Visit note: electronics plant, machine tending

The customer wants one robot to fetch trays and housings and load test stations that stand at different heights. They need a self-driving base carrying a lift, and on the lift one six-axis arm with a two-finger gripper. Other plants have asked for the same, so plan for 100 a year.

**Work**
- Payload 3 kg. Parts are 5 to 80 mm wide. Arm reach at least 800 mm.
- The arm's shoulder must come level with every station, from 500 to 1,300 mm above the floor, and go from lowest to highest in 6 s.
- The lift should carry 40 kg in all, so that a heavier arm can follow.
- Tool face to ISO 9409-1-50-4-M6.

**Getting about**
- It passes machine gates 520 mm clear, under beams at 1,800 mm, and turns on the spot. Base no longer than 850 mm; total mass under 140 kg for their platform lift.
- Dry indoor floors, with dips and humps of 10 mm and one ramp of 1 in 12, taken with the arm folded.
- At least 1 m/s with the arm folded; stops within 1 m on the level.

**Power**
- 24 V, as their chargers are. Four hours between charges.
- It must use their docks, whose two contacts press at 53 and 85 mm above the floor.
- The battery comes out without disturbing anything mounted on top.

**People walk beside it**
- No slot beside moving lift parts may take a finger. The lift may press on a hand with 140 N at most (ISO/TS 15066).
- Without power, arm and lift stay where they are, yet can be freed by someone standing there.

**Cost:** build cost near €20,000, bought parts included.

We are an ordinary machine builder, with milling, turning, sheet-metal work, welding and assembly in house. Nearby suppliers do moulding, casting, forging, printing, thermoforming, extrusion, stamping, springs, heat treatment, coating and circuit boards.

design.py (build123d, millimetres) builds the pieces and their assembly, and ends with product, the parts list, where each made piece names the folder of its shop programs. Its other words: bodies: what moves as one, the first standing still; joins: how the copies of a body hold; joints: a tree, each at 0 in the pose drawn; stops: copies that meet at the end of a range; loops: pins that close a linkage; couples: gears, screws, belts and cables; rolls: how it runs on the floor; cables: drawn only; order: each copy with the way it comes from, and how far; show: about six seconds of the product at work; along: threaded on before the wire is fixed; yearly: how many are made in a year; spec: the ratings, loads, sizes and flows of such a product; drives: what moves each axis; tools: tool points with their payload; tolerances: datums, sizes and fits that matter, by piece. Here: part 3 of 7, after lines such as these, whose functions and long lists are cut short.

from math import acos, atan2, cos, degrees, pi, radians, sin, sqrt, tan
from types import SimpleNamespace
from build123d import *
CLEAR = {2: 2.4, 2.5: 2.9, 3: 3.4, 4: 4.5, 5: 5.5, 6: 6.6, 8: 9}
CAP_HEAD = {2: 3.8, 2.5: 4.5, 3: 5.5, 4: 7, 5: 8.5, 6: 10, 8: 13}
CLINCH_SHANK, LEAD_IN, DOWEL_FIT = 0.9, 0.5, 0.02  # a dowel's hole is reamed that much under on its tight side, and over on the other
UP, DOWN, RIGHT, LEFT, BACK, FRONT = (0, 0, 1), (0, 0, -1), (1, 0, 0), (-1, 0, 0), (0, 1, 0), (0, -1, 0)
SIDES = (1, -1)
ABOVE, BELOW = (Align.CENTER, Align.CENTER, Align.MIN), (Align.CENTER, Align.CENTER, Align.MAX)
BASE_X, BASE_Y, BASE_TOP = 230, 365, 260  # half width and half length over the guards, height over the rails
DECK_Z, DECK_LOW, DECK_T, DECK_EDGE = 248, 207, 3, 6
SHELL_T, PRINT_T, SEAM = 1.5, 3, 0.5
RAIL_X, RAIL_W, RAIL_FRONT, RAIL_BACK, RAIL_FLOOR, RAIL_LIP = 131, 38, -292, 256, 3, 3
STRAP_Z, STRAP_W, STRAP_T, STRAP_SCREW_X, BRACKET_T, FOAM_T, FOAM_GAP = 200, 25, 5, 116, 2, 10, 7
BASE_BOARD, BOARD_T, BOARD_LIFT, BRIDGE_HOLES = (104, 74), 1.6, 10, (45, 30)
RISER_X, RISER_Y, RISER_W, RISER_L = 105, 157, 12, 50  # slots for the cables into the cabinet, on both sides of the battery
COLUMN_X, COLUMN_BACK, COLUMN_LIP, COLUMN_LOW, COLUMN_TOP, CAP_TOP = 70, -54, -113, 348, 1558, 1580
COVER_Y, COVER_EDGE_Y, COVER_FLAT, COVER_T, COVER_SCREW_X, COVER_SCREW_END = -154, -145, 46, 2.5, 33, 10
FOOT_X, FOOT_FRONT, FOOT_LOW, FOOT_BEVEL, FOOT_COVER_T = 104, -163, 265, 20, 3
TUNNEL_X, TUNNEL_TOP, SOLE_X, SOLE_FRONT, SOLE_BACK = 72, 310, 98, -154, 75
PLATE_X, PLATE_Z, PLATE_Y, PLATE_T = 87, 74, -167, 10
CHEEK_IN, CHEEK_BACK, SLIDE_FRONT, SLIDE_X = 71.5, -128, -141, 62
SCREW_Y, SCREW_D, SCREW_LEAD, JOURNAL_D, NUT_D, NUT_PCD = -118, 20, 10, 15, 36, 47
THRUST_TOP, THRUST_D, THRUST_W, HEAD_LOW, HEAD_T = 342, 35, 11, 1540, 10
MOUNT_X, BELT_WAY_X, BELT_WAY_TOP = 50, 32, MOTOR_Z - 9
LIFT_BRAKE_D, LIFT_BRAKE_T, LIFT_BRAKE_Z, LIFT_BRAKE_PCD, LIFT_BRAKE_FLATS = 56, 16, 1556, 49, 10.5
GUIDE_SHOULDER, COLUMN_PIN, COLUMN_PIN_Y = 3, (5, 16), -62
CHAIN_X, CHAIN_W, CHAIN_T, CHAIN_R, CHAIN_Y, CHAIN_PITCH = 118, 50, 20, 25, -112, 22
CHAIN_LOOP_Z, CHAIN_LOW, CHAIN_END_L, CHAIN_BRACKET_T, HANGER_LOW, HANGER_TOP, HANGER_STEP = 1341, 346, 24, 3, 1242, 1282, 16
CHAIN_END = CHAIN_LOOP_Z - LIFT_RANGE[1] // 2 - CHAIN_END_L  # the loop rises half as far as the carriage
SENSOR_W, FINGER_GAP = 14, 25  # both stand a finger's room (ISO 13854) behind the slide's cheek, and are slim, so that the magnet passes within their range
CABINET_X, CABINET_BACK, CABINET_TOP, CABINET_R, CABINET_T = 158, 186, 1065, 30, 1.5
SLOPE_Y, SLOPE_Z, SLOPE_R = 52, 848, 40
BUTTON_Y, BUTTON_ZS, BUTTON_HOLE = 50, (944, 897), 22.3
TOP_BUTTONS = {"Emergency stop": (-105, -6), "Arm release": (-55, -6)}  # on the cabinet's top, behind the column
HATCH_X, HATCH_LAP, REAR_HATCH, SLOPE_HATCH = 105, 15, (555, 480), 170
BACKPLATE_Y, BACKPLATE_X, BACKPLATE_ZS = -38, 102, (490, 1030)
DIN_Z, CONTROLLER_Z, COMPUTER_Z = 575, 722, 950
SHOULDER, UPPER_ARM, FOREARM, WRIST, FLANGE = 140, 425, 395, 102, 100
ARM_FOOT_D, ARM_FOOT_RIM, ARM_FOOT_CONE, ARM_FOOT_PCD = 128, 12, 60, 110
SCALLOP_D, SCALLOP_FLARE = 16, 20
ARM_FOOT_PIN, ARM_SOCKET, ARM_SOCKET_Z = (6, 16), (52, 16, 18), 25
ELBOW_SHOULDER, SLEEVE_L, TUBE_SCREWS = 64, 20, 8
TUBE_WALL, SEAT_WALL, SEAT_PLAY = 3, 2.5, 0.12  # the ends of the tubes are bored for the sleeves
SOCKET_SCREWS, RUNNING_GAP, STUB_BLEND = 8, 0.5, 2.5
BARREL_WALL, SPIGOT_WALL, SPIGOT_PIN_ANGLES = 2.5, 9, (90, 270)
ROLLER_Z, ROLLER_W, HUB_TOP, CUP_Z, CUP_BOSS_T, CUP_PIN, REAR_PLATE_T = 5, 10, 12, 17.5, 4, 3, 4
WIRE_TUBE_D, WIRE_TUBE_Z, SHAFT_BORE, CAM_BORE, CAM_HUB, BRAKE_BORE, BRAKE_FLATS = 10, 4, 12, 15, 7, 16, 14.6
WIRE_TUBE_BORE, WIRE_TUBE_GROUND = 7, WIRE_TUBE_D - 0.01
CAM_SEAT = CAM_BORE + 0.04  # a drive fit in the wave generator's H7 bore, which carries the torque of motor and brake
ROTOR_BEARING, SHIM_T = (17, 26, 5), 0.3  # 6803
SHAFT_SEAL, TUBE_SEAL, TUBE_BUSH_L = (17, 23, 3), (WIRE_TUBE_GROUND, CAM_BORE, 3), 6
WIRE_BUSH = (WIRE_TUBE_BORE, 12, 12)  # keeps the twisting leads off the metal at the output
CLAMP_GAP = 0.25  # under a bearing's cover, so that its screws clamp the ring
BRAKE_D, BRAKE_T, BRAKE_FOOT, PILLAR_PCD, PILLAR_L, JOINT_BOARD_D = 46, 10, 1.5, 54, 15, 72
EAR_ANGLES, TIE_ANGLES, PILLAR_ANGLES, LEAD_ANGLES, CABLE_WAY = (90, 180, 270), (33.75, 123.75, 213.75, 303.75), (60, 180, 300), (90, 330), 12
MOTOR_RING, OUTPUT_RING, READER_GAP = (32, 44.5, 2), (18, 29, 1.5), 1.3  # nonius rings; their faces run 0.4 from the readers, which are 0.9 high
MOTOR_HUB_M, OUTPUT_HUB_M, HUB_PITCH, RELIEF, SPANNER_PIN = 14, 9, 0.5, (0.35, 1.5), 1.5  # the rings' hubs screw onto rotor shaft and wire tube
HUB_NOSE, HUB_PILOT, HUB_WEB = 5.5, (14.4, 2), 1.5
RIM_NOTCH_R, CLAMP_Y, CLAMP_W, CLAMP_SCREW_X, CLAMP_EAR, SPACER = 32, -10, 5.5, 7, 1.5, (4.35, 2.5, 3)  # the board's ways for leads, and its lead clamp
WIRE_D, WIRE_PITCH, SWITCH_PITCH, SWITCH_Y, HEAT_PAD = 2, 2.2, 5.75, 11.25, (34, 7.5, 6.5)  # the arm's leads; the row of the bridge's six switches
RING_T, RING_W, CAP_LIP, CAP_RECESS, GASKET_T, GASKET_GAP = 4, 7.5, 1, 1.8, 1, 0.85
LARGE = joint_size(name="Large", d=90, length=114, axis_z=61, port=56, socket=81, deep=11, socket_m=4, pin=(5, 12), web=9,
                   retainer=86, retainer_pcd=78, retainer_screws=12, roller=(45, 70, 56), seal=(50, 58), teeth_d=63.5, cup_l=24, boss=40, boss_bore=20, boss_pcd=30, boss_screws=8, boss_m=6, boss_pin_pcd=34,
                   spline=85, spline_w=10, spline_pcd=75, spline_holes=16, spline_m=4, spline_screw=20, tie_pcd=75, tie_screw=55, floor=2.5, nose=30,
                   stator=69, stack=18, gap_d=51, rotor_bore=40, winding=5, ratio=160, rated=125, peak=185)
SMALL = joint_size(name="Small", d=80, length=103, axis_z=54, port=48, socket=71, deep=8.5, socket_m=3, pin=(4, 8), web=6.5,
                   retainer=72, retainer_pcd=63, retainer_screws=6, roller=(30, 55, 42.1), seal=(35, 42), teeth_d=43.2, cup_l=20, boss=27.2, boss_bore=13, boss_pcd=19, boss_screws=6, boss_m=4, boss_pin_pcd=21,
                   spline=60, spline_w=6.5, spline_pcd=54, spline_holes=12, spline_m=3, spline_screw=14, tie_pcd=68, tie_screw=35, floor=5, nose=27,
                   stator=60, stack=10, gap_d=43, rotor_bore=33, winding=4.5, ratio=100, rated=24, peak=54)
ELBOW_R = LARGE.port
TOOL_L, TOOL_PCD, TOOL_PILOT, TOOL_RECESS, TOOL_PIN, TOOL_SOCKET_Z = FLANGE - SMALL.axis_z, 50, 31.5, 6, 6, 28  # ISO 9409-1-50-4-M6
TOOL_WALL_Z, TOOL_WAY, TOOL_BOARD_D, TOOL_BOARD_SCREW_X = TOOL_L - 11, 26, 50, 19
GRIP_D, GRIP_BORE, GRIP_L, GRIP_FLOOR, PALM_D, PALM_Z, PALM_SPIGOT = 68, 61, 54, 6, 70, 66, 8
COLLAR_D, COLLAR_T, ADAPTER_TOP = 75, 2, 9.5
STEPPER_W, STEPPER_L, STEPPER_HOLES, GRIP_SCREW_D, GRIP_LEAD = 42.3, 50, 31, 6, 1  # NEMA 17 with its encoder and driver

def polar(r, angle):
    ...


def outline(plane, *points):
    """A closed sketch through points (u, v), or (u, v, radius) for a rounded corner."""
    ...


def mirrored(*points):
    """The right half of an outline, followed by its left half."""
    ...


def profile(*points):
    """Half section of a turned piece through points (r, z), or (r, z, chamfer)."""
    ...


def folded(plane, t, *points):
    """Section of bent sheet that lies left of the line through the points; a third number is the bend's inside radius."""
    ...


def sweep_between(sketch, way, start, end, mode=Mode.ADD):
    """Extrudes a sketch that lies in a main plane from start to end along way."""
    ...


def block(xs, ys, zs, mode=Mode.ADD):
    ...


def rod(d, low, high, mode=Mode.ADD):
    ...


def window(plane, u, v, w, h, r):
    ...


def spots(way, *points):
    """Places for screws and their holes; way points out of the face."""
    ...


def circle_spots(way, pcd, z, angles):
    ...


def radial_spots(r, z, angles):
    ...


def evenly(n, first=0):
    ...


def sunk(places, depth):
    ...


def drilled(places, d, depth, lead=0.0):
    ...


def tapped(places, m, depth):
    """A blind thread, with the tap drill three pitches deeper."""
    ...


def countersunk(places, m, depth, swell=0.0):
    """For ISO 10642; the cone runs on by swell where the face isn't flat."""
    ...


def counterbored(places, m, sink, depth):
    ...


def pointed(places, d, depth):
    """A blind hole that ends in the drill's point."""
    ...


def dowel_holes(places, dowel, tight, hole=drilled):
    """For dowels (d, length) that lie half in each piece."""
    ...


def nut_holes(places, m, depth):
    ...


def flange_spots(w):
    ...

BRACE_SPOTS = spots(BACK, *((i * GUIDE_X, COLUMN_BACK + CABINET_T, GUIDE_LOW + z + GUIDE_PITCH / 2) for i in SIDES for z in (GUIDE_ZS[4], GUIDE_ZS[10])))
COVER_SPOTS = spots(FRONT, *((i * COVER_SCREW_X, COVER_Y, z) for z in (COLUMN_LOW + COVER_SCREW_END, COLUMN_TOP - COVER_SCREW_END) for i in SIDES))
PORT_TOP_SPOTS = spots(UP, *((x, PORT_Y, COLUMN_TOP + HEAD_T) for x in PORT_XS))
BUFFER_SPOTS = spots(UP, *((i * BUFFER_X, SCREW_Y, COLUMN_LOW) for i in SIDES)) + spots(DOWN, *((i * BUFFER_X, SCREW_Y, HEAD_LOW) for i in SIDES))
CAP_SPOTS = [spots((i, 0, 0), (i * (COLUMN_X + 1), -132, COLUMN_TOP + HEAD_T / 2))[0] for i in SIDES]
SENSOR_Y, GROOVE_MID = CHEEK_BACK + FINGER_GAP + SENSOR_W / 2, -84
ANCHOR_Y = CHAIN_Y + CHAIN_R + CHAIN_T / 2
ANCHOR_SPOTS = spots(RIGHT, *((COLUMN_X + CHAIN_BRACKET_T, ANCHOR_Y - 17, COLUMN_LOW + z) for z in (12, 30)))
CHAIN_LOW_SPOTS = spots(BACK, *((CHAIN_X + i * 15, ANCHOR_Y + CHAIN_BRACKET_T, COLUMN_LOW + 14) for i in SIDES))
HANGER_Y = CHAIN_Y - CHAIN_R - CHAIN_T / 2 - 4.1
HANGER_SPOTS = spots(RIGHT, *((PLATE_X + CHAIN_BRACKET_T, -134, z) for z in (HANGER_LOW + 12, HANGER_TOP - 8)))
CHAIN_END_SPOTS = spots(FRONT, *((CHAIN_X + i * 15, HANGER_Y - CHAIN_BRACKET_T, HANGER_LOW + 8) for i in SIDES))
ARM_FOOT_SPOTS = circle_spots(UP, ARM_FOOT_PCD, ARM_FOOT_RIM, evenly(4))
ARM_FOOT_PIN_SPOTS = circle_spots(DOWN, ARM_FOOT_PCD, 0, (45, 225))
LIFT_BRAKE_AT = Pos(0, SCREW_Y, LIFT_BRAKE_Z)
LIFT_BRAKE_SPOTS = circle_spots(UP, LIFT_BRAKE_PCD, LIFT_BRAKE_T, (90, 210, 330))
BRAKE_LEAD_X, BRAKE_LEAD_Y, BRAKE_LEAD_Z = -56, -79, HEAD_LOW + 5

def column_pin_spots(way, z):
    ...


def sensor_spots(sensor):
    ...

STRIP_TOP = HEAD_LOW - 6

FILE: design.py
def make_top_plate():
    front = COVER_Y + COVER_T
    with BuildPart() as plate:
        sweep_between(outline(Plane.XY, *mirrored((COLUMN_X - 1.5, COLUMN_BACK - 2, 4), (COLUMN_X - 1.5, COVER_EDGE_Y + 4, 2), (COVER_FLAT - 6, front, 2))), UP, COLUMN_TOP, COLUMN_TOP + HEAD_T)
        sweep_between(outline(Plane.XY, *mirrored((SLIDE_X - 4, SCREW_Y + 32, 4), (SLIDE_X - 4, COVER_EDGE_Y + 4, 2), (COVER_FLAT - 6, front, 2))), UP, HEAD_LOW, COLUMN_TOP)
        with Locations((0, SCREW_Y)):
            rod(31.98, HEAD_LOW, HEAD_LOW + 13, Mode.SUBTRACT)  # the screw floats in this bearing
            rod(27, HEAD_LOW, COLUMN_TOP + HEAD_T, Mode.SUBTRACT)
            rod(LIFT_BRAKE_D + 0.1, LIFT_BRAKE_Z, COLUMN_TOP + HEAD_T, Mode.SUBTRACT)
            with Locations((0, 0, HEAD_LOW)):
                Cone(15.99 + LEAD_IN, 15.99, LEAD_IN, align=ABOVE, mode=Mode.SUBTRACT)
        drilled(PORT_TOP_SPOTS, CLEAR[6], HEAD_T)
        drilled(column_pin_spots(DOWN, COLUMN_TOP), COLUMN_PIN[0] - DOWEL_FIT, HEAD_T)
        tapped([LIFT_BRAKE_AT * p for p in sunk(LIFT_BRAKE_SPOTS, LIFT_BRAKE_T)], 3, 10)
        drilled(spots(UP, (BRAKE_LEAD_X, BRAKE_LEAD_Y, COLUMN_TOP + HEAD_T)), 10, HEAD_T)
        tapped(sunk(COVER_SPOTS[2:], COVER_T), 4, 9)
        tapped(sunk(CAP_SPOTS, 2.5), 3, 8)
        tapped(BUFFER_SPOTS[2:], 6, 20)
    return plate.part


def make_column_cap():
    def plan(grow):
        return outline(Plane.XY, *mirrored((COLUMN_X + grow, COLUMN_BACK + grow, 5 + grow), (COLUMN_X + grow, COVER_EDGE_Y - 0.7 * grow, 4 + grow), (COVER_FLAT, COVER_Y - grow, 40)))

    def crown(drop):
        with BuildSketch(Plane.XZ) as arch:
            with BuildLine():
                ThreePointArc((-80, CAP_TOP - 8 - drop), (0, CAP_TOP - drop), (80, CAP_TOP - 8 - drop))
                Polyline((80, CAP_TOP - 8 - drop), (80, CAP_TOP + 9), (-80, CAP_TOP + 9), (-80, CAP_TOP - 8 - drop))
            make_face()
        return arch.sketch

    with BuildPart() as room:
        sweep_between(plan(-1.4), UP, COLUMN_TOP, CAP_TOP + 1)
        sweep_between(crown(2), BACK, -200, 0, Mode.SUBTRACT)
    with BuildPart() as cap:
        sweep_between(plan(1), UP, COLUMN_TOP, CAP_TOP + 1)
        sweep_between(crown(0), BACK, -200, 0, Mode.SUBTRACT)
        fillet(cap.faces().sort_by(Axis.Z)[-1].edges(), 2.5)
        add(room.part, mode=Mode.SUBTRACT)
        for i in SIDES:  # legs that close the ends of the slots
            block((i * (COLUMN_X - 1.4), i * (COLUMN_X + 1)), (COVER_EDGE_Y + 3.5, COLUMN_LIP - SEAM), (STRIP_TOP + SEAM, COLUMN_TOP))
        drilled(CAP_SPOTS, CLEAR[3], 3)
    return cap.part


def make_buffer(height):
    with BuildPart() as buffer:
        revolve(profile((0, -18), (3, -18), (3, 0), (10, 0), (10, height, 2), (0, height)), Axis.Z)
    return buffer.part


def make_limit_sensor(sensor):
    out, length, z = sensor
    with BuildPart() as case:
        sweep_between(window(Plane.XY, -COLUMN_X - out / 2, SENSOR_Y, out, SENSOR_W, 2), UP, z - length / 2, z + length / 2)
        counterbored(sensor_spots(sensor), 3, out - 8, out)
    return case.part


def make_drag_chain():
    """Links of 20 x 50 with a bar across the inside of the bend, drawn as one rigid piece"""
    def loop(grow):
        r = CHAIN_R + grow
        return [(CHAIN_Y + r, CHAIN_LOW), (CHAIN_Y + r, CHAIN_LOOP_Z + r, r), (CHAIN_Y - r, CHAIN_LOOP_Z + r, r), (CHAIN_Y - r, CHAIN_END)]

    t, half = CHAIN_T / 2, CHAIN_W / 2
    with BuildPart() as chain:
        sweep_between(outline(Plane.YZ, *loop(t), *reversed(loop(-t))), RIGHT, CHAIN_X - half, CHAIN_X + half)
        sweep_between(outline(Plane.YZ, *loop(t - 4), *reversed(loop(2.5 - t))), RIGHT, CHAIN_X - half + 5, CHAIN_X + half - 5, Mode.SUBTRACT)
        links = [Pos(CHAIN_X, CHAIN_Y + CHAIN_R, z) for z in range(CHAIN_LOW + 42, CHAIN_LOOP_Z - 6, CHAIN_PITCH)]
        links += [Pos(CHAIN_X, CHAIN_Y, CHAIN_LOOP_Z) * Rot(a, 0, 0) * Pos(0, CHAIN_R) for a in (22.5, 67.5, 112.5, 157.5)]
        links += [Pos(CHAIN_X, CHAIN_Y - CHAIN_R, z) * Rot(180, 0, 0) for z in range(CHAIN_LOOP_Z - 11, CHAIN_END + CHAIN_END_L + 4, -CHAIN_PITCH)]
        with Locations(*(p * Pos(0, -t) for p in links)):
            Box(CHAIN_W - 10, 7, 9, mode=Mode.SUBTRACT)  # between the bars
        with Locations(*(p * Pos(0, t) for p in links)):
            Box(CHAIN_W, 3, 2, mode=Mode.SUBTRACT)  # seams of the links
        drilled(sunk(CHAIN_LOW_SPOTS, CHAIN_BRACKET_T), 3, 4)
    return chain.part


def make_chain_end():
    """The chain's moving end bracket, round its last link."""
    half = CHAIN_W / 2 + 0.1
    with BuildPart() as end:
        sweep_between(Pos(CHAIN_X, HANGER_Y) * outline(Plane.XY, *mirrored((half - 0.6, 0), (half + 2.3, 3), (half + 2.3, 22), (half, 22), (half, 4))), UP, CHAIN_END, CHAIN_END + CHAIN_END_L)
        drilled(sunk(CHAIN_END_SPOTS, CHAIN_BRACKET_T), 3, 4)
    return end.part


def make_chain_anchor():
    t = CHAIN_BRACKET_T
    with BuildPart() as anchor:
        sweep_between(folded(Plane.XY, t, (CHAIN_X + CHAIN_W / 2 + 2, ANCHOR_Y + t), (COLUMN_X, ANCHOR_Y + t), (COLUMN_X, ANCHOR_Y - 26)), UP, COLUMN_LOW + 2, COLUMN_LOW + 40)
        drilled(ANCHOR_SPOTS, CLEAR[4], t)
        drilled(CHAIN_LOW_SPOTS, CLEAR[3], t)
    return anchor.part


def make_chain_hanger():
    t, outer = CHAIN_BRACKET_T, CHAIN_X + CHAIN_W / 2 + 6
    with BuildPart() as hanger:
        sweep_between(folded(Plane.XY, t, (PLATE_X, CHEEK_BACK + 1), (PLATE_X, HANGER_Y - t), (outer, HANGER_Y - t), (outer, CHEEK_BACK + 1)), UP, HANGER_LOW, HANGER_TOP)
        block((outer - t, outer), (HANGER_Y + t + 1, CHEEK_BACK + 1), (HANGER_TOP, HANGER_TOP + HANGER_STEP))  # the outer cheek stands higher, and guides the chain
        block((outer - 2 * t - 1, outer), (HANGER_Y - t, CHEEK_BACK + 1), (HANGER_LOW, HANGER_LOW + HANGER_STEP), Mode.SUBTRACT)
        countersunk(HANGER_SPOTS, 3, t)
        drilled(sunk(HANGER_SPOTS[1:], PLATE_X + t - outer), 7, t)  # for the key
        drilled(CHAIN_END_SPOTS, CLEAR[3], t)
    return hanger.part


# ======================================================================== cabinet
SLOPE_RUN = Vector(0, SLOPE_Y - CABINET_BACK, CABINET_TOP - SLOPE_Z).normalized()
SLOPE_AT = Location(Plane((0, (SLOPE_Y + CABINET_BACK) / 2, (SLOPE_Z + CABINET_TOP) / 2), x_dir=LEFT, z_dir=Vector(0, SLOPE_RUN.Z, -SLOPE_RUN.Y)))
REAR_AT = Location(Plane((0, CABINET_BACK, REAR_HATCH[0]), x_dir=LEFT, z_dir=BACK))
CABINET_FLOOR_SPOTS = spots(UP, *((i * RAIL_X, CABINET_BACK + 18, BASE_TOP + BRACKET_T) for i in SIDES))
BACKPLATE_AT = Location(Plane((0, BACKPLATE_Y, 0), x_dir=LEFT, z_dir=BACK))
CONTROLLER, COMPUTER = (196, 110, 62), (184, 120, 55)
DIN_SPOTS = spots(BACK, *((i * 80, BACKPLATE_Y + 1, DIN_Z) for i in SIDES))
UNIT_SPOTS = [BACKPLATE_AT * Pos(0, z) * p for z, unit in ((CONTROLLER_Z, CONTROLLER), (COMPUTER_Z, COMPUTER)) for p in flange_spots(unit[0])]
CHAIN_GROMMET, SENSOR_GROMMET = (116, COLUMN_BACK, 300), (-92, COLUMN_BACK, 440)


def hatch_spots(height):
    x, y = HATCH_X + HATCH_LAP / 2, height / 2 + HATCH_LAP / 2
    rows = (-0.6, 0, 0.6) if height > 300 else (0,)
    return spots(UP, *((i * x, k * y, CABINET_T) for i in SIDES for k in rows), *((i * x / 2, j * y, CABINET_T) for i in SIDES for j in SIDES))


def make_cabinet_wrap():
    """Front and both sides."""
    x, t, r = CABINET_X, CABINET_T, CABINET_R
    with BuildPart() as wrap:
        sweep_between(folded(Plane.XY, t, (-x, CABINET_BACK), (-x, COLUMN_BACK, r - t), (x, COLUMN_BACK, r - t), (x, CABINET_BACK)), UP, DECK_Z, CABINET_TOP)
        sweep_between(outline(Plane.YZ, (-100, 0), (CABINET_BACK, 0), (CABINET_BACK, SLOPE_Z, SLOPE_R), (SLOPE_Y, CABINET_TOP, SLOPE_R), (-100, CABINET_TOP)), RIGHT, -x, x, Mode.INTERSECT)
        out = polar(2 * r, -36)
        notch = (RAIL_X - RAIL_W / 2 - 1, COLUMN_BACK + r), (x - r, COLUMN_BACK + r), (x - r + out[0], COLUMN_BACK + r + out[1]), (RAIL_X - RAIL_W / 2 - 1, COLUMN_BACK + r + out[1])
        for i in SIDES:  # over the rails
            sweep_between(outline(Plane.XY, *((i * u, v) for u, v in notch)), UP, DECK_Z, BASE_TOP + 1, Mode.SUBTRACT)
        sweep_between(outline(Plane.XZ, *mirrored((SOLE_X + 1, DECK_Z), (SOLE_X + 1, FOOT_LOW + 1, 1), (BELT_WAY_X, FOOT_LOW + 1, 3), (BELT_WAY_X, BELT_WAY_TOP, 3))), FRONT, 0, 60, Mode.SUBTRACT)  # over sole and belt
        drilled(spots(FRONT, CHAIN_GROMMET), 16, t)
        drilled(spots(FRONT, SENSOR_GROMMET), 16, t)
        drilled(BRACE_SPOTS, CLEAR[6], t)
        drilled(spots(RIGHT, *((x, BUTTON_Y, z) for z in BUTTON_ZS)), BUTTON_HOLE, t)
    return wrap.part


def make_cabinet_back():
    """Top, slope and rear in one strip, welded between the sides."""
    x, t = CABINET_X - CABINET_T, CABINET_T
    with BuildPart() as back:
        sweep_between(folded(Plane.YZ, t, (CABINET_BACK, DECK_Z), (CABINET_BACK, SLOPE_Z, SLOPE_R - t), (SLOPE_Y, CABINET_TOP, SLOPE_R - t), (COLUMN_BACK + t, CABINET_TOP)), RIGHT, -x, x)
        sweep_between(outline(Plane.XY, *mirrored((x, COLUMN_BACK + t, CABINET_R - t), (x, CABINET_BACK + 5))), UP, 0, CABINET_TOP + 5, Mode.INTERSECT)
        for i in SIDES:
            block((i * (RAIL_X - RAIL_W / 2 - 1), i * x), (CABINET_BACK - 5, CABINET_BACK), (DECK_Z, BASE_TOP + BRACKET_T + 0.2), Mode.SUBTRACT)
        for at, height in ((REAR_AT, REAR_HATCH[1]), (SLOPE_AT, SLOPE_HATCH)):
            extrude(window(Plane(at), 0, 0, 2 * HATCH_X, height, 8), amount=t, both=True, mode=Mode.SUBTRACT)
            nut_holes([at * p for p in hatch_spots(height)], 3, 2 * t)
        drilled(spots(UP, *((*place, CABINET_TOP) for place in TOP_BUTTONS.values())), BUTTON_HOLE, t)
    return back.part


def make_hatch(height):
    with BuildPart() as hatch:
        extrude(window(Plane.XY, 0, 0, 2 * (HATCH_X + HATCH_LAP), height + 2 * HATCH_LAP, 20), amount=CABINET_T, dir=UP)
        drilled(hatch_spots(height), CLEAR[3], CABINET_T)
        with BuildSketch():  # vents
            with Locations((0, 45 - height / 2 if height > 300 else 0)):
                with GridLocations(56, 10, 3, 5):
                    SlotOverall(46, 4)
        extrude(amount=CABINET_T, mode=Mode.SUBTRACT)
    return hatch.part


def make_cabinet_floor():
    """Ties the sides together; its two feet reach out at the back, onto the rails."""
    x, back, toe, foot = CABINET_X - CABINET_T, CABINET_BACK - CABINET_T, CABINET_BACK + 32, 13
    with BuildPart() as floor:
        sweep_between(outline(Plane.XY, *mirrored((x, 90), (x, back), (RAIL_X + foot, back), (RAIL_X + foot, toe, 4), (RAIL_X - foot, toe, 4), (RAIL_X - foot, back), (RISER_X + 8, back),
                                                  (RISER_X + 8, RISER_Y - RISER_L / 2 - 3, 6))), UP, BASE_TOP, BASE_TOP + BRACKET_T)
        drilled(CABINET_FLOOR_SPOTS, CLEAR[6], BRACKET_T)
    return floor.part


def make_back_plate():
    t, wall, x = BRACKET_T, COLUMN_BACK + CABINET_T, BACKPLATE_X
    with BuildPart() as plate:
        sweep_between(folded(Plane.XY, t, (-x - 20, wall), (-x, wall), (-x, BACKPLATE_Y - t), (x, BACKPLATE_Y - t), (x, wall), (x + 20, wall)), UP, *BACKPLATE_ZS)
        drilled(sunk(BRACE_SPOTS, wall - BACKPLATE_Y), 14, t)  # for the screws into the column
        nut_holes(DIN_SPOTS + UNIT_SPOTS, 4, 5)
    return plate.part


def make_din_rail():
    """EN 60715, 35 x 7.5; it lies along x on z = 0."""
    with BuildPart() as rail:
        sweep_between(outline(Plane.YZ, *mirrored((13.5, 0), (13.5, 6.5), (17.5, 6.5), (17.5, 7.5), (12.5, 7.5), (12.5, 1))), RIGHT, -96, 96)
        drilled(spots(UP, (80, 0, 1), (-80, 0, 1)), CLEAR[4], 1)
    return rail.part


def make_din_unit(w, h, deep):
    """A unit that clips on the rail, with a row of terminals above and below."""
    with BuildPart() as unit:
        sweep_between(outline(Plane.YZ, *mirrored((17.5, 7.5), (17.5, 6.5), (16.9, 6.5), (17.6, 4), (h / 2, 4), (h / 2, deep - 20), (h / 2 - 12, deep - 20), (h / 2 - 12, deep))), RIGHT, -w / 2, w / 2)
    return unit.part

def make_grommet(hole, bore):
    """Sits in the cabinet's sheet, which lies between z = 0 and its thickness."""
    r = hole / 2
    with BuildPart() as grommet:
        revolve(profile((bore / 2, -1.5), (r + 1.5, -1.5), (r + 1.5, 0), (r, 0), (r, CABINET_T), (r + 1, CABINET_T), (r - 0.5, CABINET_T + 2), (bore / 2, CABINET_T + 2)), Axis.Z)
    return grommet.part


# ======================================================================== arm joints; s is LARGE or SMALL
def port_at(s):
    """The side port's face, with z pointing into the housing and x along the barrel."""
    return Location(Plane((s.port, 0, s.axis_z), x_dir=UP, z_dir=LEFT))


def socket_spots(s, side=1):
    """The radial screws of a socket whose face is z = 0 and which lies on that side of it."""
    return radial_spots(s.r, side * s.deep / 2, evenly(SOCKET_SCREWS, 180 / SOCKET_SCREWS))


def spigot_pin_spots(s, way, z):
    """Two dowels between a spigot's end and its socket's floor clock the joint and carry its torque."""
    return circle_spots(way, s.socket - SPIGOT_WALL, z, SPIGOT_PIN_ANGLES)


def socket(s, place=Location(), swell=0.5, pin_hole=drilled):
    """Cuts a socket into a link whose face is z = 0 of the place and whose body lies above it."""
    revolve(place * profile((0, 0), (s.socket / 2 + LEAD_IN, 0), (s.socket / 2, LEAD_IN), (s.socket / 2, s.deep), (0, s.deep)), Axis(place), mode=Mode.SUBTRACT)
    countersunk([place * p for p in socket_spots(s)], s.socket_m, 6, swell)
    dowel_holes([place * p for p in spigot_pin_spots(s, DOWN, s.deep)], s.pin, False, pin_hole)


def spigot_holes(s, side, threads):
    threads(sunk(socket_spots(s, side), s.r - s.socket / 2), s.socket_m, SPIGOT_WALL + 0.5)
    dowel_holes(spigot_pin_spots(s, (0, 0, side), side * s.deep), s.pin, True, pointed)


def retainer_spots(s):
    return circle_spots(DOWN, s.retainer_pcd, RUNNING_GAP, evenly(s.retainer_screws, 30))


def cup_spots(s):
    return circle_spots(UP, s.boss_pcd, CUP_Z + CUP_BOSS_T, evenly(s.boss_screws))


def cup_pin_spots(s, z):
    return circle_spots(UP, s.boss_pin_pcd, z, evenly(s.boss_screws // 2, 180 / s.boss_screws))


def spline_spots(s, all_holes=False):
    """Where the motor's four ties lie on the same circle, they take four of the ring's holes."""
    free = all_holes or s.tie_pcd != s.spline_pcd
    return circle_spots(UP, s.spline_pcd, s.plate_z, [a for a in evenly(s.spline_holes, 180 / s.spline_holes) if free or a not in TIE_ANGLES])


def tie_spots(s):
    return circle_spots(UP, s.tie_pcd, s.brake_z, TIE_ANGLES)


def ear_spots(s):
    return circle_spots(UP, 2 * s.ear_r, s.brake_z, EAR_ANGLES)


def ring_spots(s, z):
    return circle_spots(UP, 2 * s.ring_r, z, evenly(4, 45))


def pillar_spots(z):
    return circle_spots(UP, PILLAR_PCD, z, PILLAR_ANGLES)


def tube_spots(s, z):
    return radial_spots(s.r, z, evenly(TUBE_SCREWS))


def barrel(s, front=RUNNING_GAP, back=0, side=0):
    """The housing's outer form: a barrel and a side stub of the same diameter, blended, with stock on the three faces."""
    with BuildPart() as tee:
        rod(s.d, front, s.end + back)
        with Locations(Plane((0, 0, s.axis_z), x_dir=BACK, z_dir=RIGHT)):
            Cylinder(s.r - 0.2, s.port + side, align=ABOVE)
        fillet([e for e in tee.edges() if e.geom_type not in (GeomType.LINE, GeomType.CIRCLE)], STUB_BLEND)
    return tee.part


def housing_bore(s):
    """The bore from the output to the cap, as (r, z)."""
    bore, seat, cup, step, ledge = s.bore / 2, s.roller[1] / 2, s.teeth_d / 2 + 1.6, ROLLER_Z + CLAMP_GAP, ROLLER_Z + ROLLER_W + 2
    spline = [(s.spline / 2, s.spline_z)] + [(s.spline / 2, s.plate_z - LEAD_IN), (s.spline / 2 + LEAD_IN, s.plate_z), (bore, s.plate_z)] * (s.spline < s.bore)
    return [(s.retainer / 2 + LEAD_IN, RUNNING_GAP), (s.retainer / 2, RUNNING_GAP + LEAD_IN), (s.retainer / 2, step), (seat + LEAD_IN, step), (seat, step + LEAD_IN), (seat, ROLLER_Z + ROLLER_W),
            (seat - 3, ROLLER_Z + ROLLER_W), (seat - 3, ledge), (cup, ledge), (cup, s.spline_z), *spline, (bore, s.end - LEAD_IN), (bore + LEAD_IN, s.end)]


def make_joint_housing(s):
    with BuildPart() as housing:
        add(barrel(s))
        revolve(profile((0, RUNNING_GAP), *housing_bore(s), (0, s.end)), Axis.Z, mode=Mode.SUBTRACT)
        socket(s, port_at(s))
        with BuildSketch(Plane.YZ.offset(s.port)):  # the cables' way from the port to the board
            with Locations((0, s.axis_z + 7)):
                SlotOverall(2 * CABLE_WAY, CABLE_WAY, rotation=90)
        extrude(amount=s.bore / 2 - 1 - s.port, mode=Mode.SUBTRACT)
        tapped(sunk(retainer_spots(s), ROLLER_Z - RUNNING_GAP), 3, 7)
        tapped(sunk(spline_spots(s), s.spline_w), s.spline_m, s.spline_screw - s.spline_w + 1.2)
        tapped(sunk(tie_spots(s), s.brake_z - (s.plate_z if s.spline < s.bore else s.spline_z)), s.spline_m, s.spline_screw - s.spline_w + 1.2)
    return housing.part


def make_output_flange(s):
    """A thick web joins the spigot to the hub, whose threads and dowels take the flexspline."""
    spigot, hub, seal, tube, mouth = s.socket / 2 - 0.02, s.roller[0] / 2 + 0.005, s.seal[0] / 2, WIRE_TUBE_D / 2 + 0.025, WIRE_BUSH[1] / 2
    with BuildPart() as flange:
        revolve(profile((spigot - SPIGOT_WALL, -s.deep, LEAD_IN), (spigot, -s.deep, LEAD_IN), (spigot, 0, 0.3), (seal, 0, 0.4), (seal, ROLLER_Z, LEAD_IN), (hub, ROLLER_Z), (hub, HUB_TOP, LEAD_IN),
                        (tube, HUB_TOP, LEAD_IN), (tube, WIRE_TUBE_Z), (mouth, WIRE_TUBE_Z), (mouth, -s.web, 1), (spigot - SPIGOT_WALL, -s.web, 1)), Axis.Z)
        tapped(sunk(cup_spots(s), CUP_Z + CUP_BOSS_T - HUB_TOP), s.boss_m, 12)
        pointed(cup_pin_spots(s, HUB_TOP), CUP_PIN - DOWEL_FIT, 8)
        spigot_holes(s, -1, tapped)
    return flange.part


def make_bearing_retainer(s):
    with BuildPart() as ring:
        revolve(profile((s.seal[1] / 2, RUNNING_GAP, 0.3), (s.retainer / 2 - 0.03, RUNNING_GAP), (s.retainer / 2 - 0.03, ROLLER_Z, LEAD_IN), (s.seal[1] / 2 + 2, ROLLER_Z), (s.seal[1] / 2, ROLLER_Z - 0.4)), Axis.Z)
        countersunk(retainer_spots(s), 3, ROLLER_Z)
    return ring.part


def make_clamp_disc(s):
    """Its spigot sits in the output bearing and its pilot in the flexspline; its lip clamps the bearing's inner ring through a shim."""
    lip, spigot, pilot, bore = ROLLER_Z + ROLLER_W + SHIM_T, s.roller[0] / 2 - 0.005, s.boss_bore / 2 - 0.01, WIRE_TUBE_D / 2 + 0.1
    with BuildPart() as disc:
        revolve(profile((bore, HUB_TOP, 0.3), (spigot, HUB_TOP, LEAD_IN), (spigot, lip), (s.seal[0] / 2, lip), (s.seal[0] / 2, CUP_Z - 0.5), (s.boss / 2, CUP_Z - 0.5), (s.boss / 2, CUP_Z), (pilot, CUP_Z),
                        (pilot, CUP_Z + 2.5, 0.3), (bore, CUP_Z + 2.5)), Axis.Z)
        drilled(sunk(cup_spots(s), CUP_BOSS_T), CLEAR[s.boss_m], CUP_Z - HUB_TOP)
        drilled(cup_pin_spots(s, CUP_Z), CUP_PIN + DOWEL_FIT, CUP_Z - HUB_TOP)
    return disc.part


def make_roller_outer(s):
    p, h, mid = s.roller[2] / 2 + 0.25, 2.7, ROLLER_W / 2
    with BuildPart() as ring:
        revolve(profile((p, 0), (s.roller[1] / 2, 0, LEAD_IN), (s.roller[1] / 2, ROLLER_W, LEAD_IN), (p, ROLLER_W), (p, mid + h), (p + h, mid), (p, mid - h)), Axis.Z)
    return ring.part


def make_roller_inner(s):
    """The row of crossed rollers is drawn as one ridge"""
    p, h, mid = s.roller[2] / 2, 2.7, ROLLER_W / 2
    with BuildPart() as ring:
        revolve(profile((s.roller[0] / 2, 0, LEAD_IN), (p - 0.25, 0), (p - 0.25, mid - h), (p, mid - h), (p + h, mid), (p, mid + h), (p - 0.25, mid + h), (p - 0.25, ROLLER_W), (s.roller[0] / 2, ROLLER_W, LEAD_IN)), Axis.Z)
    return ring.part


def make_circular_spline(s):
    """The fine teeth of the reducer are drawn as smooth faces"""
    with BuildPart() as ring:
        revolve(profile((0.501 * s.teeth_d, s.spline_z), (s.spline / 2 - 0.01, s.spline_z, LEAD_IN), (s.spline / 2 - 0.01, s.plate_z, LEAD_IN), (0.501 * s.teeth_d, s.plate_z)), Axis.Z)
        drilled(spline_spots(s, True), CLEAR[s.spline_m], s.spline_w)
    return ring.part


def make_flexspline(s):
    r, t, b, top = 0.4965 * s.teeth_d, 0.6, s.boss / 2, s.plate_z - 0.3
    with BuildPart() as cup:
        revolve(profile((s.boss_bore / 2, CUP_Z), (b, CUP_Z), (b, CUP_Z + 0.3), (r - 0.3, CUP_Z + 0.3, 2), (r - 0.3, s.spline_z - t), (r, s.spline_z), (r, top), (r - 0.9, top),
                        (r - 0.9, CUP_Z + 0.9, 1.7), (b, CUP_Z + 0.9), (b, CUP_Z + CUP_BOSS_T), (s.boss_bore / 2, CUP_Z + CUP_BOSS_T)), Axis.Z)
        drilled(cup_spots(s), CLEAR[s.boss_m], CUP_BOSS_T)
        drilled(cup_pin_spots(s, CUP_Z + CUP_BOSS_T), CUP_PIN + DOWEL_FIT, CUP_BOSS_T)
    return cup.part


def make_wave_generator(s):
    """Cam and thin ball bearing, with a hub that reaches into the cup. Its ellipse of a few tenths isn't drawn"""
    r, race, top, dish, end = 0.4965 * s.teeth_d - 1, 0.41 * s.teeth_d, s.plate_z - 0.6, s.nose / 2 + 0.7, s.cam_z - TUBE_SEAL[2] - 0.5
    with BuildPart() as cam:
        revolve(profile((CAM_BORE / 2, end, 0.3), (12, end, LEAD_IN), (12, s.spline_z - 4), (16, s.spline_z), (r, s.spline_z, 0.3), (r, top, 0.3), (race + 1.4, top), (race + 1.4, top - 2), (race - 1.4, top - 2),
                        (race - 1.4, top), (dish, top), (dish, s.hub_z), (CAM_BORE / 2, s.hub_z, 0.3)), Axis.Z)
        with Locations((0, 0, top - 2)):
            with PolarLocations(race, 23):
                Cylinder(1.2, 1.4, align=ABOVE)  # balls
    return cam.part


def cable_groove(s):
    with BuildSketch() as groove:
        with Locations((s.groove_r + CABLE_WAY, 0)):
            SlotOverall(2 * CABLE_WAY, CABLE_WAY)
    return groove.sketch


def make_front_plate(s):
    """Closes the grease room, holds the shaft's seal and front bearing, and carries the stator in its skirt, so that the motor lifts off the reducer as one unit."""
    r, z, floor, seat, stator = s.bore / 2 - 0.02, s.plate_z, s.plate_z + s.floor, ROTOR_BEARING[1] / 2, s.stator / 2
    with BuildPart() as plate:
        revolve(profile((SHAFT_SEAL[1] / 2, s.seal_z, 0.3), (s.nose / 2, s.seal_z, 0.3), (s.nose / 2, z), (r, z, LEAD_IN), (r, s.rear_z), (stator, s.rear_z, LEAD_IN), (stator, s.stack_z), (stator - 1.6, s.stack_z),
                        (stator - 1.6, floor), (seat, floor, 0.3), (seat, s.bearing_z), (SHAFT_SEAL[1] / 2, s.bearing_z)), Axis.Z)
        drilled([p * Rot(180, 0, 0) for p in spline_spots(s)], CAP_HEAD[s.spline_m] + 0.5, s.spline_m + 0.3)  # over the heads of the circular spline's screws
        drilled(tie_spots(s), CLEAR[s.spline_m], s.brake_z - z)
        tapped(sunk(ear_spots(s), REAR_PLATE_T), 2.5, 7)
        sweep_between(cable_groove(s), UP, s.axis_z - 3, s.rear_z, Mode.SUBTRACT)
    return plate.part


def rear_shoulder_z(s):
    return s.brake_z - 1.5 - SHIM_T - ROTOR_BEARING[2]


def threaded_end(m, shoulder, end):
    """A relief and a fine thread from a shoulder to the end of a shaft, as (r, z)."""
    deep, wide = RELIEF
    return (m / 2 - deep, shoulder), (m / 2 - deep, shoulder + wide), (m / 2, shoulder + wide), (m / 2, end, deep)


def make_rotor_shaft(s):
    """Carries, from the front: wave generator, seal, bearing, rotor, bearing, brake disc and the encoder ring's hub."""
    j, collar, seat = ROTOR_BEARING[0] / 2 + 0.005, 9.7, s.rotor_bore / 2 - 0.015
    front, rotor, rear, end = s.bearing_z + ROTOR_BEARING[2], s.stack_z - 2, rear_shoulder_z(s), s.encoder_z + HUB_WEB
    pilot, hub = HUB_PILOT[0] / 2 - 0.015, s.encoder_z - HUB_NOSE
    with BuildPart() as shaft:
        revolve(profile((SHAFT_BORE / 2, s.cam_z, 0.3), (CAM_SEAT / 2, s.cam_z, LEAD_IN), (CAM_SEAT / 2, s.hub_z), (j, s.hub_z, 0.3), (j, front), (collar, front), (collar, front + 0.8),
                        (seat + 1.5, front + 0.8), (seat + 1.5, rotor), (seat, rotor), (seat, rear - 1, LEAD_IN), (collar, rear - 1), (collar, rear), (j, rear), (j, s.brake_z - 1, 0.3),
                        (BRAKE_BORE / 2 - 0.03, s.brake_z - 1), (BRAKE_BORE / 2 - 0.03, hub), (pilot, hub), (pilot, hub + HUB_PILOT[1]),
                        *threaded_end(MOTOR_HUB_M, hub + HUB_PILOT[1], end), (SHAFT_BORE / 2, end, 0.3)), Axis.Z)
        for i in SIDES:
            block((i * BRAKE_FLATS / 2, i * BRAKE_BORE), (-8, 8), (s.brake_z + 0.5, hub), Mode.SUBTRACT)
    return shaft.part


def make_stator(s):
    with BuildPart() as stack:
        rod(s.stator - 0.05, 0, s.stack)
        Hole(s.gap_d / 2)
        with PolarLocations(s.gap_d / 2, 18):
            Box(2.4, 1.2, s.stack, align=ABOVE, mode=Mode.SUBTRACT)  # slot mouths
    return stack.part


def make_windings(s):
    outer, inner, h = s.stator / 2 - 2, s.gap_d / 2 + 1.3, s.winding
    with BuildPart() as coils:
        revolve(profile((inner, 0), (outer, 0), (outer, -h, 1.4), (inner, -h, 1.4)), Axis.Z)
        revolve(profile((inner, s.stack), (outer, s.stack), (outer, s.stack + h, 1.4), (inner, s.stack + h, 1.4)), Axis.Z)
    return coils.part


def make_rotor(s):
    r = s.gap_d / 2 - 0.6
    with BuildPart() as rotor:
        rod(2 * r, -2, s.stack + 2)
        Hole(s.rotor_bore / 2)
        with Locations((0, 0, -2)):
            with PolarLocations(r, 20):
                Box(5, 0.5, s.stack + 4, align=ABOVE, mode=Mode.SUBTRACT)  # between the magnets
    return rotor.part


LEAD_R, LEAD_HOLE = 26.5, 6.2


def lead_spot(s):
    return circle_spots(UP, 2 * LEAD_R, s.brake_z, LEAD_ANGLES[:1])[0]


def make_rear_plate(s):
    """A pilot centres it in the front plate's skirt."""
    seat, low = ROTOR_BEARING[1] / 2, rear_shoulder_z(s)
    with BuildPart() as plate:
        rod(s.bore - 0.2, s.rear_z, s.brake_z)
        sweep_between(cable_groove(s), UP, s.rear_z, s.brake_z, Mode.SUBTRACT)
        rod(s.stator - 0.03, s.rear_z - 1.5, s.rear_z)
        rod(s.stator - 3, s.rear_z - 1.5, s.rear_z, Mode.SUBTRACT)
        drilled(sunk([lead_spot(s)], REAR_PLATE_T), LEAD_HOLE + 3.8, 1.5)  # clears the grommet
        rod(2 * seat + 6, low, s.rear_z)
        revolve(profile((0, low), (seat + 0.3, low), (seat, low + 0.3), (seat, s.brake_z - 1.5), (seat - 1.5, s.brake_z - 1.5), (seat - 1.5, s.brake_z), (0, s.brake_z)), Axis.Z, mode=Mode.SUBTRACT)
        drilled(ear_spots(s), CLEAR[2.5], REAR_PLATE_T)
        drilled(tie_spots(s), CLEAR[s.spline_m], REAR_PLATE_T)
        drilled(ring_spots(s, s.brake_z), 2, REAR_PLATE_T)
        drilled(pillar_spots(s.brake_z), 3, REAR_PLATE_T)
        drilled([lead_spot(s)], LEAD_HOLE, REAR_PLATE_T)  # for the motor's leads
    return plate.part


def make_brake_body():
    """Coil, springs, pressure plate and back plate, with three feet; it stands on z = 0."""
    r = BRAKE_D / 2
    with BuildPart() as brake:
        revolve(profile((9, 0), (r, 0), (r, BRAKE_T, LEAD_IN), (9, BRAKE_T), (9, 3.6), (r - 3, 3.6), (r - 3, 1.4), (9, 1.4)), Axis.Z)
        with BuildSketch():
            with Locations(*(Rot(0, 0, a) * Pos(PILLAR_PCD / 2 - 1.5, 0) for a in PILLAR_ANGLES)):
                SlotOverall(10, 7)
        extrude(amount=BRAKE_FOOT)
        revolve(profile((9, 1.4), (r - 3, 1.4), (r - 3, 3.6), (9, 3.6)), Axis.Z, mode=Mode.SUBTRACT)
        drilled(pillar_spots(BRAKE_FOOT), 3.2, BRAKE_FOOT)
    return brake.part


def make_brake_disc():
    with BuildPart() as disc:
        rod(BRAKE_D - 7, 1.5, 3.5)
        with BuildSketch():
            Circle(BRAKE_BORE / 2)
            Rectangle(BRAKE_FLATS + 0.06, BRAKE_D, mode=Mode.INTERSECT)
        extrude(amount=BRAKE_T, mode=Mode.SUBTRACT)
    return disc.part


ENCODER_FACE = BRAKE_FOOT + PILLAR_L - BRAKE_T - 0.5 - READER_GAP
HUB_THREAD_Z = HUB_PILOT[1] - HUB_NOSE + 0.3


def make_motor_ring_hub():
    """Its nose reaches into the brake's bore, centres on the shaft and seats on its shoulder. A pin spanner takes it off with its ring; the steel screens the readers from the brake's coil."""
    pilot, nose, thread, dish = HUB_PILOT[0] / 2, 8.5, MOTOR_HUB_M / 2, OUTPUT_RING[1] / 2 + 0.5
    lip, rim, seat = MOTOR_RING[0] / 2 - 0.02, MOTOR_RING[1] / 2, ENCODER_FACE - MOTOR_RING[2]
    with BuildPart() as hub:
        revolve(profile((pilot, -HUB_NOSE, 0.2), (nose, -HUB_NOSE, 0.2), (nose, 0), (rim, 0, 0.3), (rim, seat), (lip, seat), (lip, seat + 1, 0.2), (dish, seat + 1), (dish, HUB_WEB), (thread, HUB_WEB),
                        (thread, HUB_THREAD_Z), (pilot, HUB_THREAD_Z)), Axis.Z)
        drilled(circle_spots(UP, 24, HUB_WEB, evenly(2)), SPANNER_PIN, HUB_WEB)
    return hub.part


def make_output_ring_hub():
    """Centres on the wire tube's ground outside, and seats on its shoulder at z = 0. With this hub off, the motor lifts off the reducer."""
    pilot, nose, thread, low, under = WIRE_TUBE_D / 2 + 0.01, SHAFT_BORE / 2 - 0.2, OUTPUT_HUB_M / 2, -2.7, HUB_WEB + 0.4
    boss, rim, seat = OUTPUT_RING[0] / 2 - 0.02, OUTPUT_RING[1] / 2, ENCODER_FACE - OUTPUT_RING[2]
    with BuildPart() as hub:
        revolve(profile((pilot, low, 0.2), (nose, low, 0.2), (nose, under), (rim, under, 0.2), (rim, seat), (boss, seat), (boss, ENCODER_FACE, 0.2), (thread, ENCODER_FACE), (thread, 0), (pilot, 0)), Axis.Z)
        drilled(circle_spots(UP, 14, ENCODER_FACE, evenly(2)), SPANNER_PIN, ENCODER_FACE - under)
    return hub.part


def make_wire_tube(s):
    """Hardened and ground, as the rotor's bush and seal run on it; a cone of 15 degrees leads them on."""
    bore, r, lead, end = WIRE_TUBE_BORE / 2, WIRE_TUBE_GROUND / 2, 0.2, s.board_z - 1
    with BuildPart() as tube:
        revolve(profile((bore, WIRE_TUBE_Z, 0.3), (r, WIRE_TUBE_Z, 0.3), (r, s.encoder_z - lead / tan(radians(15))), (r - lead, s.encoder_z), *threaded_end(OUTPUT_HUB_M, s.encoder_z, end), (bore, end, 0.3)), Axis.Z)
    return tube.part


def make_wire_bush():
    """Its inner end is z = 0, and the wire tube stands on it."""
    bore, d, length = WIRE_BUSH
    with BuildPart() as bush:
        revolve(profile((bore / 2, -length, 1), (d / 2 + 0.02, -length), (d / 2 + 0.02, 0, 0.3), (bore / 2, 0, 0.2)), Axis.Z)
    return bush.part


CLAMP_AT = Pos(0, CLAMP_Y, BOARD_T)
CLAMP_SPOTS = spots(UP, *((i * CLAMP_SCREW_X, 0, SPACER[1] + CLAMP_EAR) for i in SIDES))


def make_joint_board():
    with BuildPart() as board:
        with BuildSketch():
            Circle(JOINT_BOARD_D / 2)
            Circle(5.5, mode=Mode.SUBTRACT)
            for angle, width in zip((0, *LEAD_ANGLES), (10, 16, 6)):  # for the leads of port, motor and brake
                with Locations(Rot(0, 0, angle) * Pos(RIM_NOTCH_R + 5, 0)):
                    RectangleRounded(10, width, 2, mode=Mode.SUBTRACT)
            with PolarLocations(SMALL.ring_r, 4, 45):  # for the cap's pillars
                Circle(2.5, mode=Mode.SUBTRACT)
        extrude(amount=BOARD_T)
        drilled(pillar_spots(BOARD_T), 3.2, BOARD_T)
        drilled([CLAMP_AT * p for p in CLAMP_SPOTS], SPACER[2], SPACER[1] + CLAMP_EAR + BOARD_T)
    return board.part


def make_clamp_spacer():
    """It stands on z = 0, with a peg in the board."""
    d, height, hole = SPACER
    with BuildPart() as spacer:
        rod(d, 0, height)
        rod(hole - 0.2, 0.2 - BOARD_T, 0)
        Hole(1)
    return spacer.part


def make_lead_clamp():
    """Presses the three leads that twist in the wire tube a quarter into a rubber pad, so that their plug stays still. z = 0 is the board's top."""
    low = SPACER[1]
    with BuildPart() as clamp:
        sweep_between(window(Plane.XY, 0, 0, 2 * CLAMP_SCREW_X + 7, CLAMP_W, 2), UP, low, low + CLAMP_EAR)
        sweep_between(window(Plane.XY, 0, 0, 2 * CLAMP_SCREW_X - CAP_HEAD[2] - 0.8, CLAMP_W, 0.5), UP, low, low + 2 * CLAMP_EAR)
        with BuildSketch(Plane.XZ):
            with Locations((0, low)):
                SlotCenterToCenter(2 * WIRE_PITCH, WIRE_D)
        extrude(amount=CLAMP_W, both=True, mode=Mode.SUBTRACT)
        drilled(CLAMP_SPOTS, CLEAR[2], CLAMP_EAR)
    return clamp.part


def make_pad(length, width, t):
    with BuildPart() as pad:
        Box(length, width, t, align=ABOVE)
    return pad.part


def make_cap_gasket(s):
    with BuildPart() as gasket:
        rod(s.d - 0.6, 0, GASKET_T)
        Hole(s.r - RING_W - 0.5)
        drilled(ring_spots(s, GASKET_T), CLEAR[2], GASKET_T)
    return gasket.part


def make_joint_cap(s):
    r = s.r - RING_W
    with BuildPart() as cap:
        revolve(profile((0, CAP_RECESS), (r - 2, CAP_RECESS), (r - 2, 0), (s.r - 1.6, 0), (s.r - 1.6, CAP_LIP), (r - 0.1, CAP_LIP), (r - 0.1, RING_T - 0.4, LEAD_IN), (0, RING_T - 0.4)), Axis.Z)
        drilled(ring_spots(s, CAP_LIP), CLEAR[2], CAP_LIP)
    return cap.part


def make_cap_ring(s):
    r = s.r - RING_W
    with BuildPart() as ring:
        revolve(profile((s.r - 1.4, 0), (s.r, 0), (s.r, RING_T, 0.6), (r, RING_T, 0.4), (r, CAP_LIP), (s.r - 1.4, CAP_LIP)), Axis.Z)
        counterbored(ring_spots(s, RING_T), 2, 2.1, RING_T)
    return ring.part


# ======================================================================== arm links
ARM_FOOT_L = SHOULDER - LARGE.axis_z
ARM_FOOT_TOP = Location(Plane((0, 0, ARM_FOOT_L), x_dir=BACK, z_dir=DOWN))


def make_arm_foot():
    s, apex = LARGE, SCALLOP_D / 2 / sin(radians(SCALLOP_FLARE))
    with BuildPart() as foot:
        revolve(profile((44, 0, 1), (ARM_FOOT_D / 2, 0, LEAD_IN), (ARM_FOOT_D / 2, ARM_FOOT_RIM), (s.r, ARM_FOOT_CONE), (s.r, ARM_FOOT_L, 0.3), (31, ARM_FOOT_L), (31, ARM_FOOT_CONE - 5), (44, ARM_FOOT_RIM + 14)), Axis.Z)
        socket(s, ARM_FOOT_TOP, pin_hole=pointed)
        dowel_holes(ARM_FOOT_PIN_SPOTS, ARM_FOOT_PIN, False, pointed)
        with BuildSketch(Plane.XY.offset(ARM_FOOT_RIM)):  # scallops for the screws' heads
            with PolarLocations(ARM_FOOT_PCD / 2 - apex, 4):
                add(outline(Plane.XY, (0, 0, SCALLOP_D / 2), polar(2 * apex, -SCALLOP_FLARE), polar(2 * apex, SCALLOP_FLARE)))
        extrude(amount=ARM_FOOT_CONE, mode=Mode.SUBTRACT)
        drilled(ARM_FOOT_SPOTS, CLEAR[6], ARM_FOOT_RIM)
    return foot.part


def make_tube_sleeve(s):
    """Joins a side port to a tube; the port's face is z = 0, and the tube lies below it."""
    spigot, seat = s.socket / 2 - 0.02, s.sleeve_d / 2
    with BuildPart() as sleeve:
        revolve(profile((spigot - SPIGOT_WALL, s.deep, LEAD_IN), (spigot, s.deep, LEAD_IN), (spigot, -0.3), (seat, -0.3), (seat, -SLEEVE_L, 1), (seat - 7, -SLEEVE_L, LEAD_IN), (seat - 7, -2), (spigot - SPIGOT_WALL, -2)), Axis.Z)
        spigot_holes(s, 1, drilled)
        drilled(sunk(tube_spots(s, -SLEEVE_L / 2), SEAT_WALL), 4, 8)
    return sleeve.part


UPPER_TUBE_L, FOREARM_TUBE_L = UPPER_ARM - 2 * LARGE.port, FOREARM - ELBOW_SHOULDER - SMALL.port


def make_arm_tube(s, length):
    bore, seat, deep = s.r - TUBE_WALL, s.r - SEAT_WALL, SLEEVE_L + 1
    with BuildPart() as tube:
        revolve(profile((seat, 0, LEAD_IN), (s.r, 0), (s.r, length), (seat, length, LEAD_IN), (seat, length - deep), (bore, length - deep - 1), (bore, deep + 1), (seat, deep)), Axis.Z)
        countersunk(tube_spots(s, SLEEVE_L / 2) + tube_spots(s, length - SLEEVE_L / 2), 4, TUBE_WALL)
    return tube.part


ELBOW_END = Location(Plane((ELBOW_SHOULDER, 0, ELBOW_R), x_dir=UP, z_dir=RIGHT))
ELBOW_OUTSIDE = (LARGE.r, 44.7, 43.6, 42.3, 41.1, 40.3, SMALL.r)  # radii at every 15 degrees of the bend
ELBOW_INSIDE = (31, 31.2, 33.4, 35.4, 35.6, 34.8, 33.5)
ELBOW_BORE = 29.5


def elbow_bend(radii):
    """The bend from z to x, through circles of these radii."""
    with BuildPart() as bend:
        for k, r in enumerate(radii):
            along, rise = polar(1, 90 * k / (len(radii) - 1))
            with BuildSketch(Plane((ELBOW_R * (1 - along), 0, ELBOW_R * rise), x_dir=(along, 0, -rise), z_dir=(rise, 0, along))):
                Circle(r)
        loft()
    return bend.part


def elbow_body(radii, stations):
    """The bend with its straight end, through stations (r, distance past the shoulder)."""
    start = ELBOW_R - ELBOW_SHOULDER
    with BuildPart() as body:
        add(elbow_bend(radii))
        revolve(ELBOW_END * profile((0, start), (radii[-1], start), *stations, (0, stations[-1][1])), Axis(ELBOW_END.position, RIGHT))
    return body.part


def make_elbow():
    """The socket for J3 faces -z; the spigot for the forearm points along +x."""
    seat = SMALL.sleeve_d / 2
    with BuildPart() as elbow:
        add(elbow_body(ELBOW_OUTSIDE, [(SMALL.r, 0), (seat, 0), (seat, SLEEVE_L - 1), (seat - 1, SLEEVE_L)]))
        add(elbow_body(ELBOW_INSIDE, [(ELBOW_BORE, -4), (ELBOW_BORE, SLEEVE_L + 1)]), mode=Mode.SUBTRACT)
        socket(LARGE, swell=4)
        drilled([ELBOW_END * p for p in sunk(tube_spots(SMALL, SLEEVE_L / 2), SEAT_WALL)], 4, 9)
    return elbow.part


TOOL_SPOTS = circle_spots(UP, TOOL_PCD, 0, evenly(4, 45))
TOOL_DOWEL = circle_spots(UP, TOOL_PCD, 0, (90,))
TOOL_PIN_ROOM = 0.06  # both of J6's dowels go in at any scatter of their distance; the countersunk screws take up the play
TOOL_SOCKET_AT = radial_spots(SMALL.r - 1, TOOL_SOCKET_Z, (-90,))[0]
TOOL_BOARD_AT = Pos(0, 0, TOOL_WALL_Z) * Rot(180, 0, 0)
TOOL_BOARD_SPOTS = spots(UP, *((i * TOOL_BOARD_SCREW_X, 0, BOARD_T) for i in SIDES))


def make_tool_flange():
    """ISO 9409-1-50-4-M6 at the top; the socket for J6 at z = 0."""
    s, top = SMALL, Pos(0, 0, TOOL_L)
    with BuildPart() as flange:
        revolve(profile((27, 0), (s.r, 0, 0.3), (s.r, TOOL_L, 1.5), (TOOL_PILOT / 2, TOOL_L, LEAD_IN), (TOOL_PILOT / 2, TOOL_L - TOOL_RECESS), (TOOL_WAY / 2, TOOL_L - TOOL_RECESS), (TOOL_WAY / 2, TOOL_WALL_Z), (27, TOOL_WALL_Z)), Axis.Z)
        socket(s)
        drilled(spigot_pin_spots(s, DOWN, s.deep), s.pin[0] + TOOL_PIN_ROOM, s.pin[1] / 2 + 1.5)
        tapped([top * p for p in TOOL_SPOTS], 6, 12)
        drilled([top * Rot(0, 0, -90) * p for p in TOOL_DOWEL], TOOL_PIN + 0.01, 8)
        tapped([TOOL_BOARD_AT * p for p in sunk(TOOL_BOARD_SPOTS, BOARD_T)], 3, 5.5)
        drilled([TOOL_SOCKET_AT], 8, 13)
        drilled(sunk([TOOL_SOCKET_AT], -1), 12, 1)
    return flange.part


def make_tool_board():
    """Ends the arm's bus inside the flange; its socket for the tool stands in the flange's bore, and is plugged from outside."""
    with BuildPart() as board:
        rod(TOOL_BOARD_D, 0, BOARD_T)
        drilled(TOOL_BOARD_SPOTS, 3.2, BOARD_T)
    return board.part


def make_tool_socket():
    with BuildPart() as socket:
        revolve(profile((0, -10), (4, -10), (4, 0), (5.5, 0), (5.5, 3, LEAD_IN), (3, 3), (3, 1), (0, 1)), Axis.Z)
    return socket.part


# ======================================================================== gripper
GRIP_SPOTS = radial_spots(GRIP_D / 2, GRIP_L - PALM_SPIGOT / 2, evenly(4, 45))
ADAPTER_SPOTS = radial_spots(GRIP_D / 2, COLLAR_T + PALM_SPIGOT / 2, evenly(4, 22.5))  # between the flange's screws and its dowel
SPIGOT_Z, STEPPER_Z, STEPPER_POCKET = GRIP_L - PALM_SPIGOT, PALM_Z - 6, STEPPER_W + 0.7
STEPPER_SPOTS = spots(UP, *((i * STEPPER_HOLES / sqrt(2), 0, PALM_Z) for i in SIDES))


def pin_holes(points, d, half):
    drilled(spots(BACK, *((x, half, z) for x, z in points)), d, 2 * half)
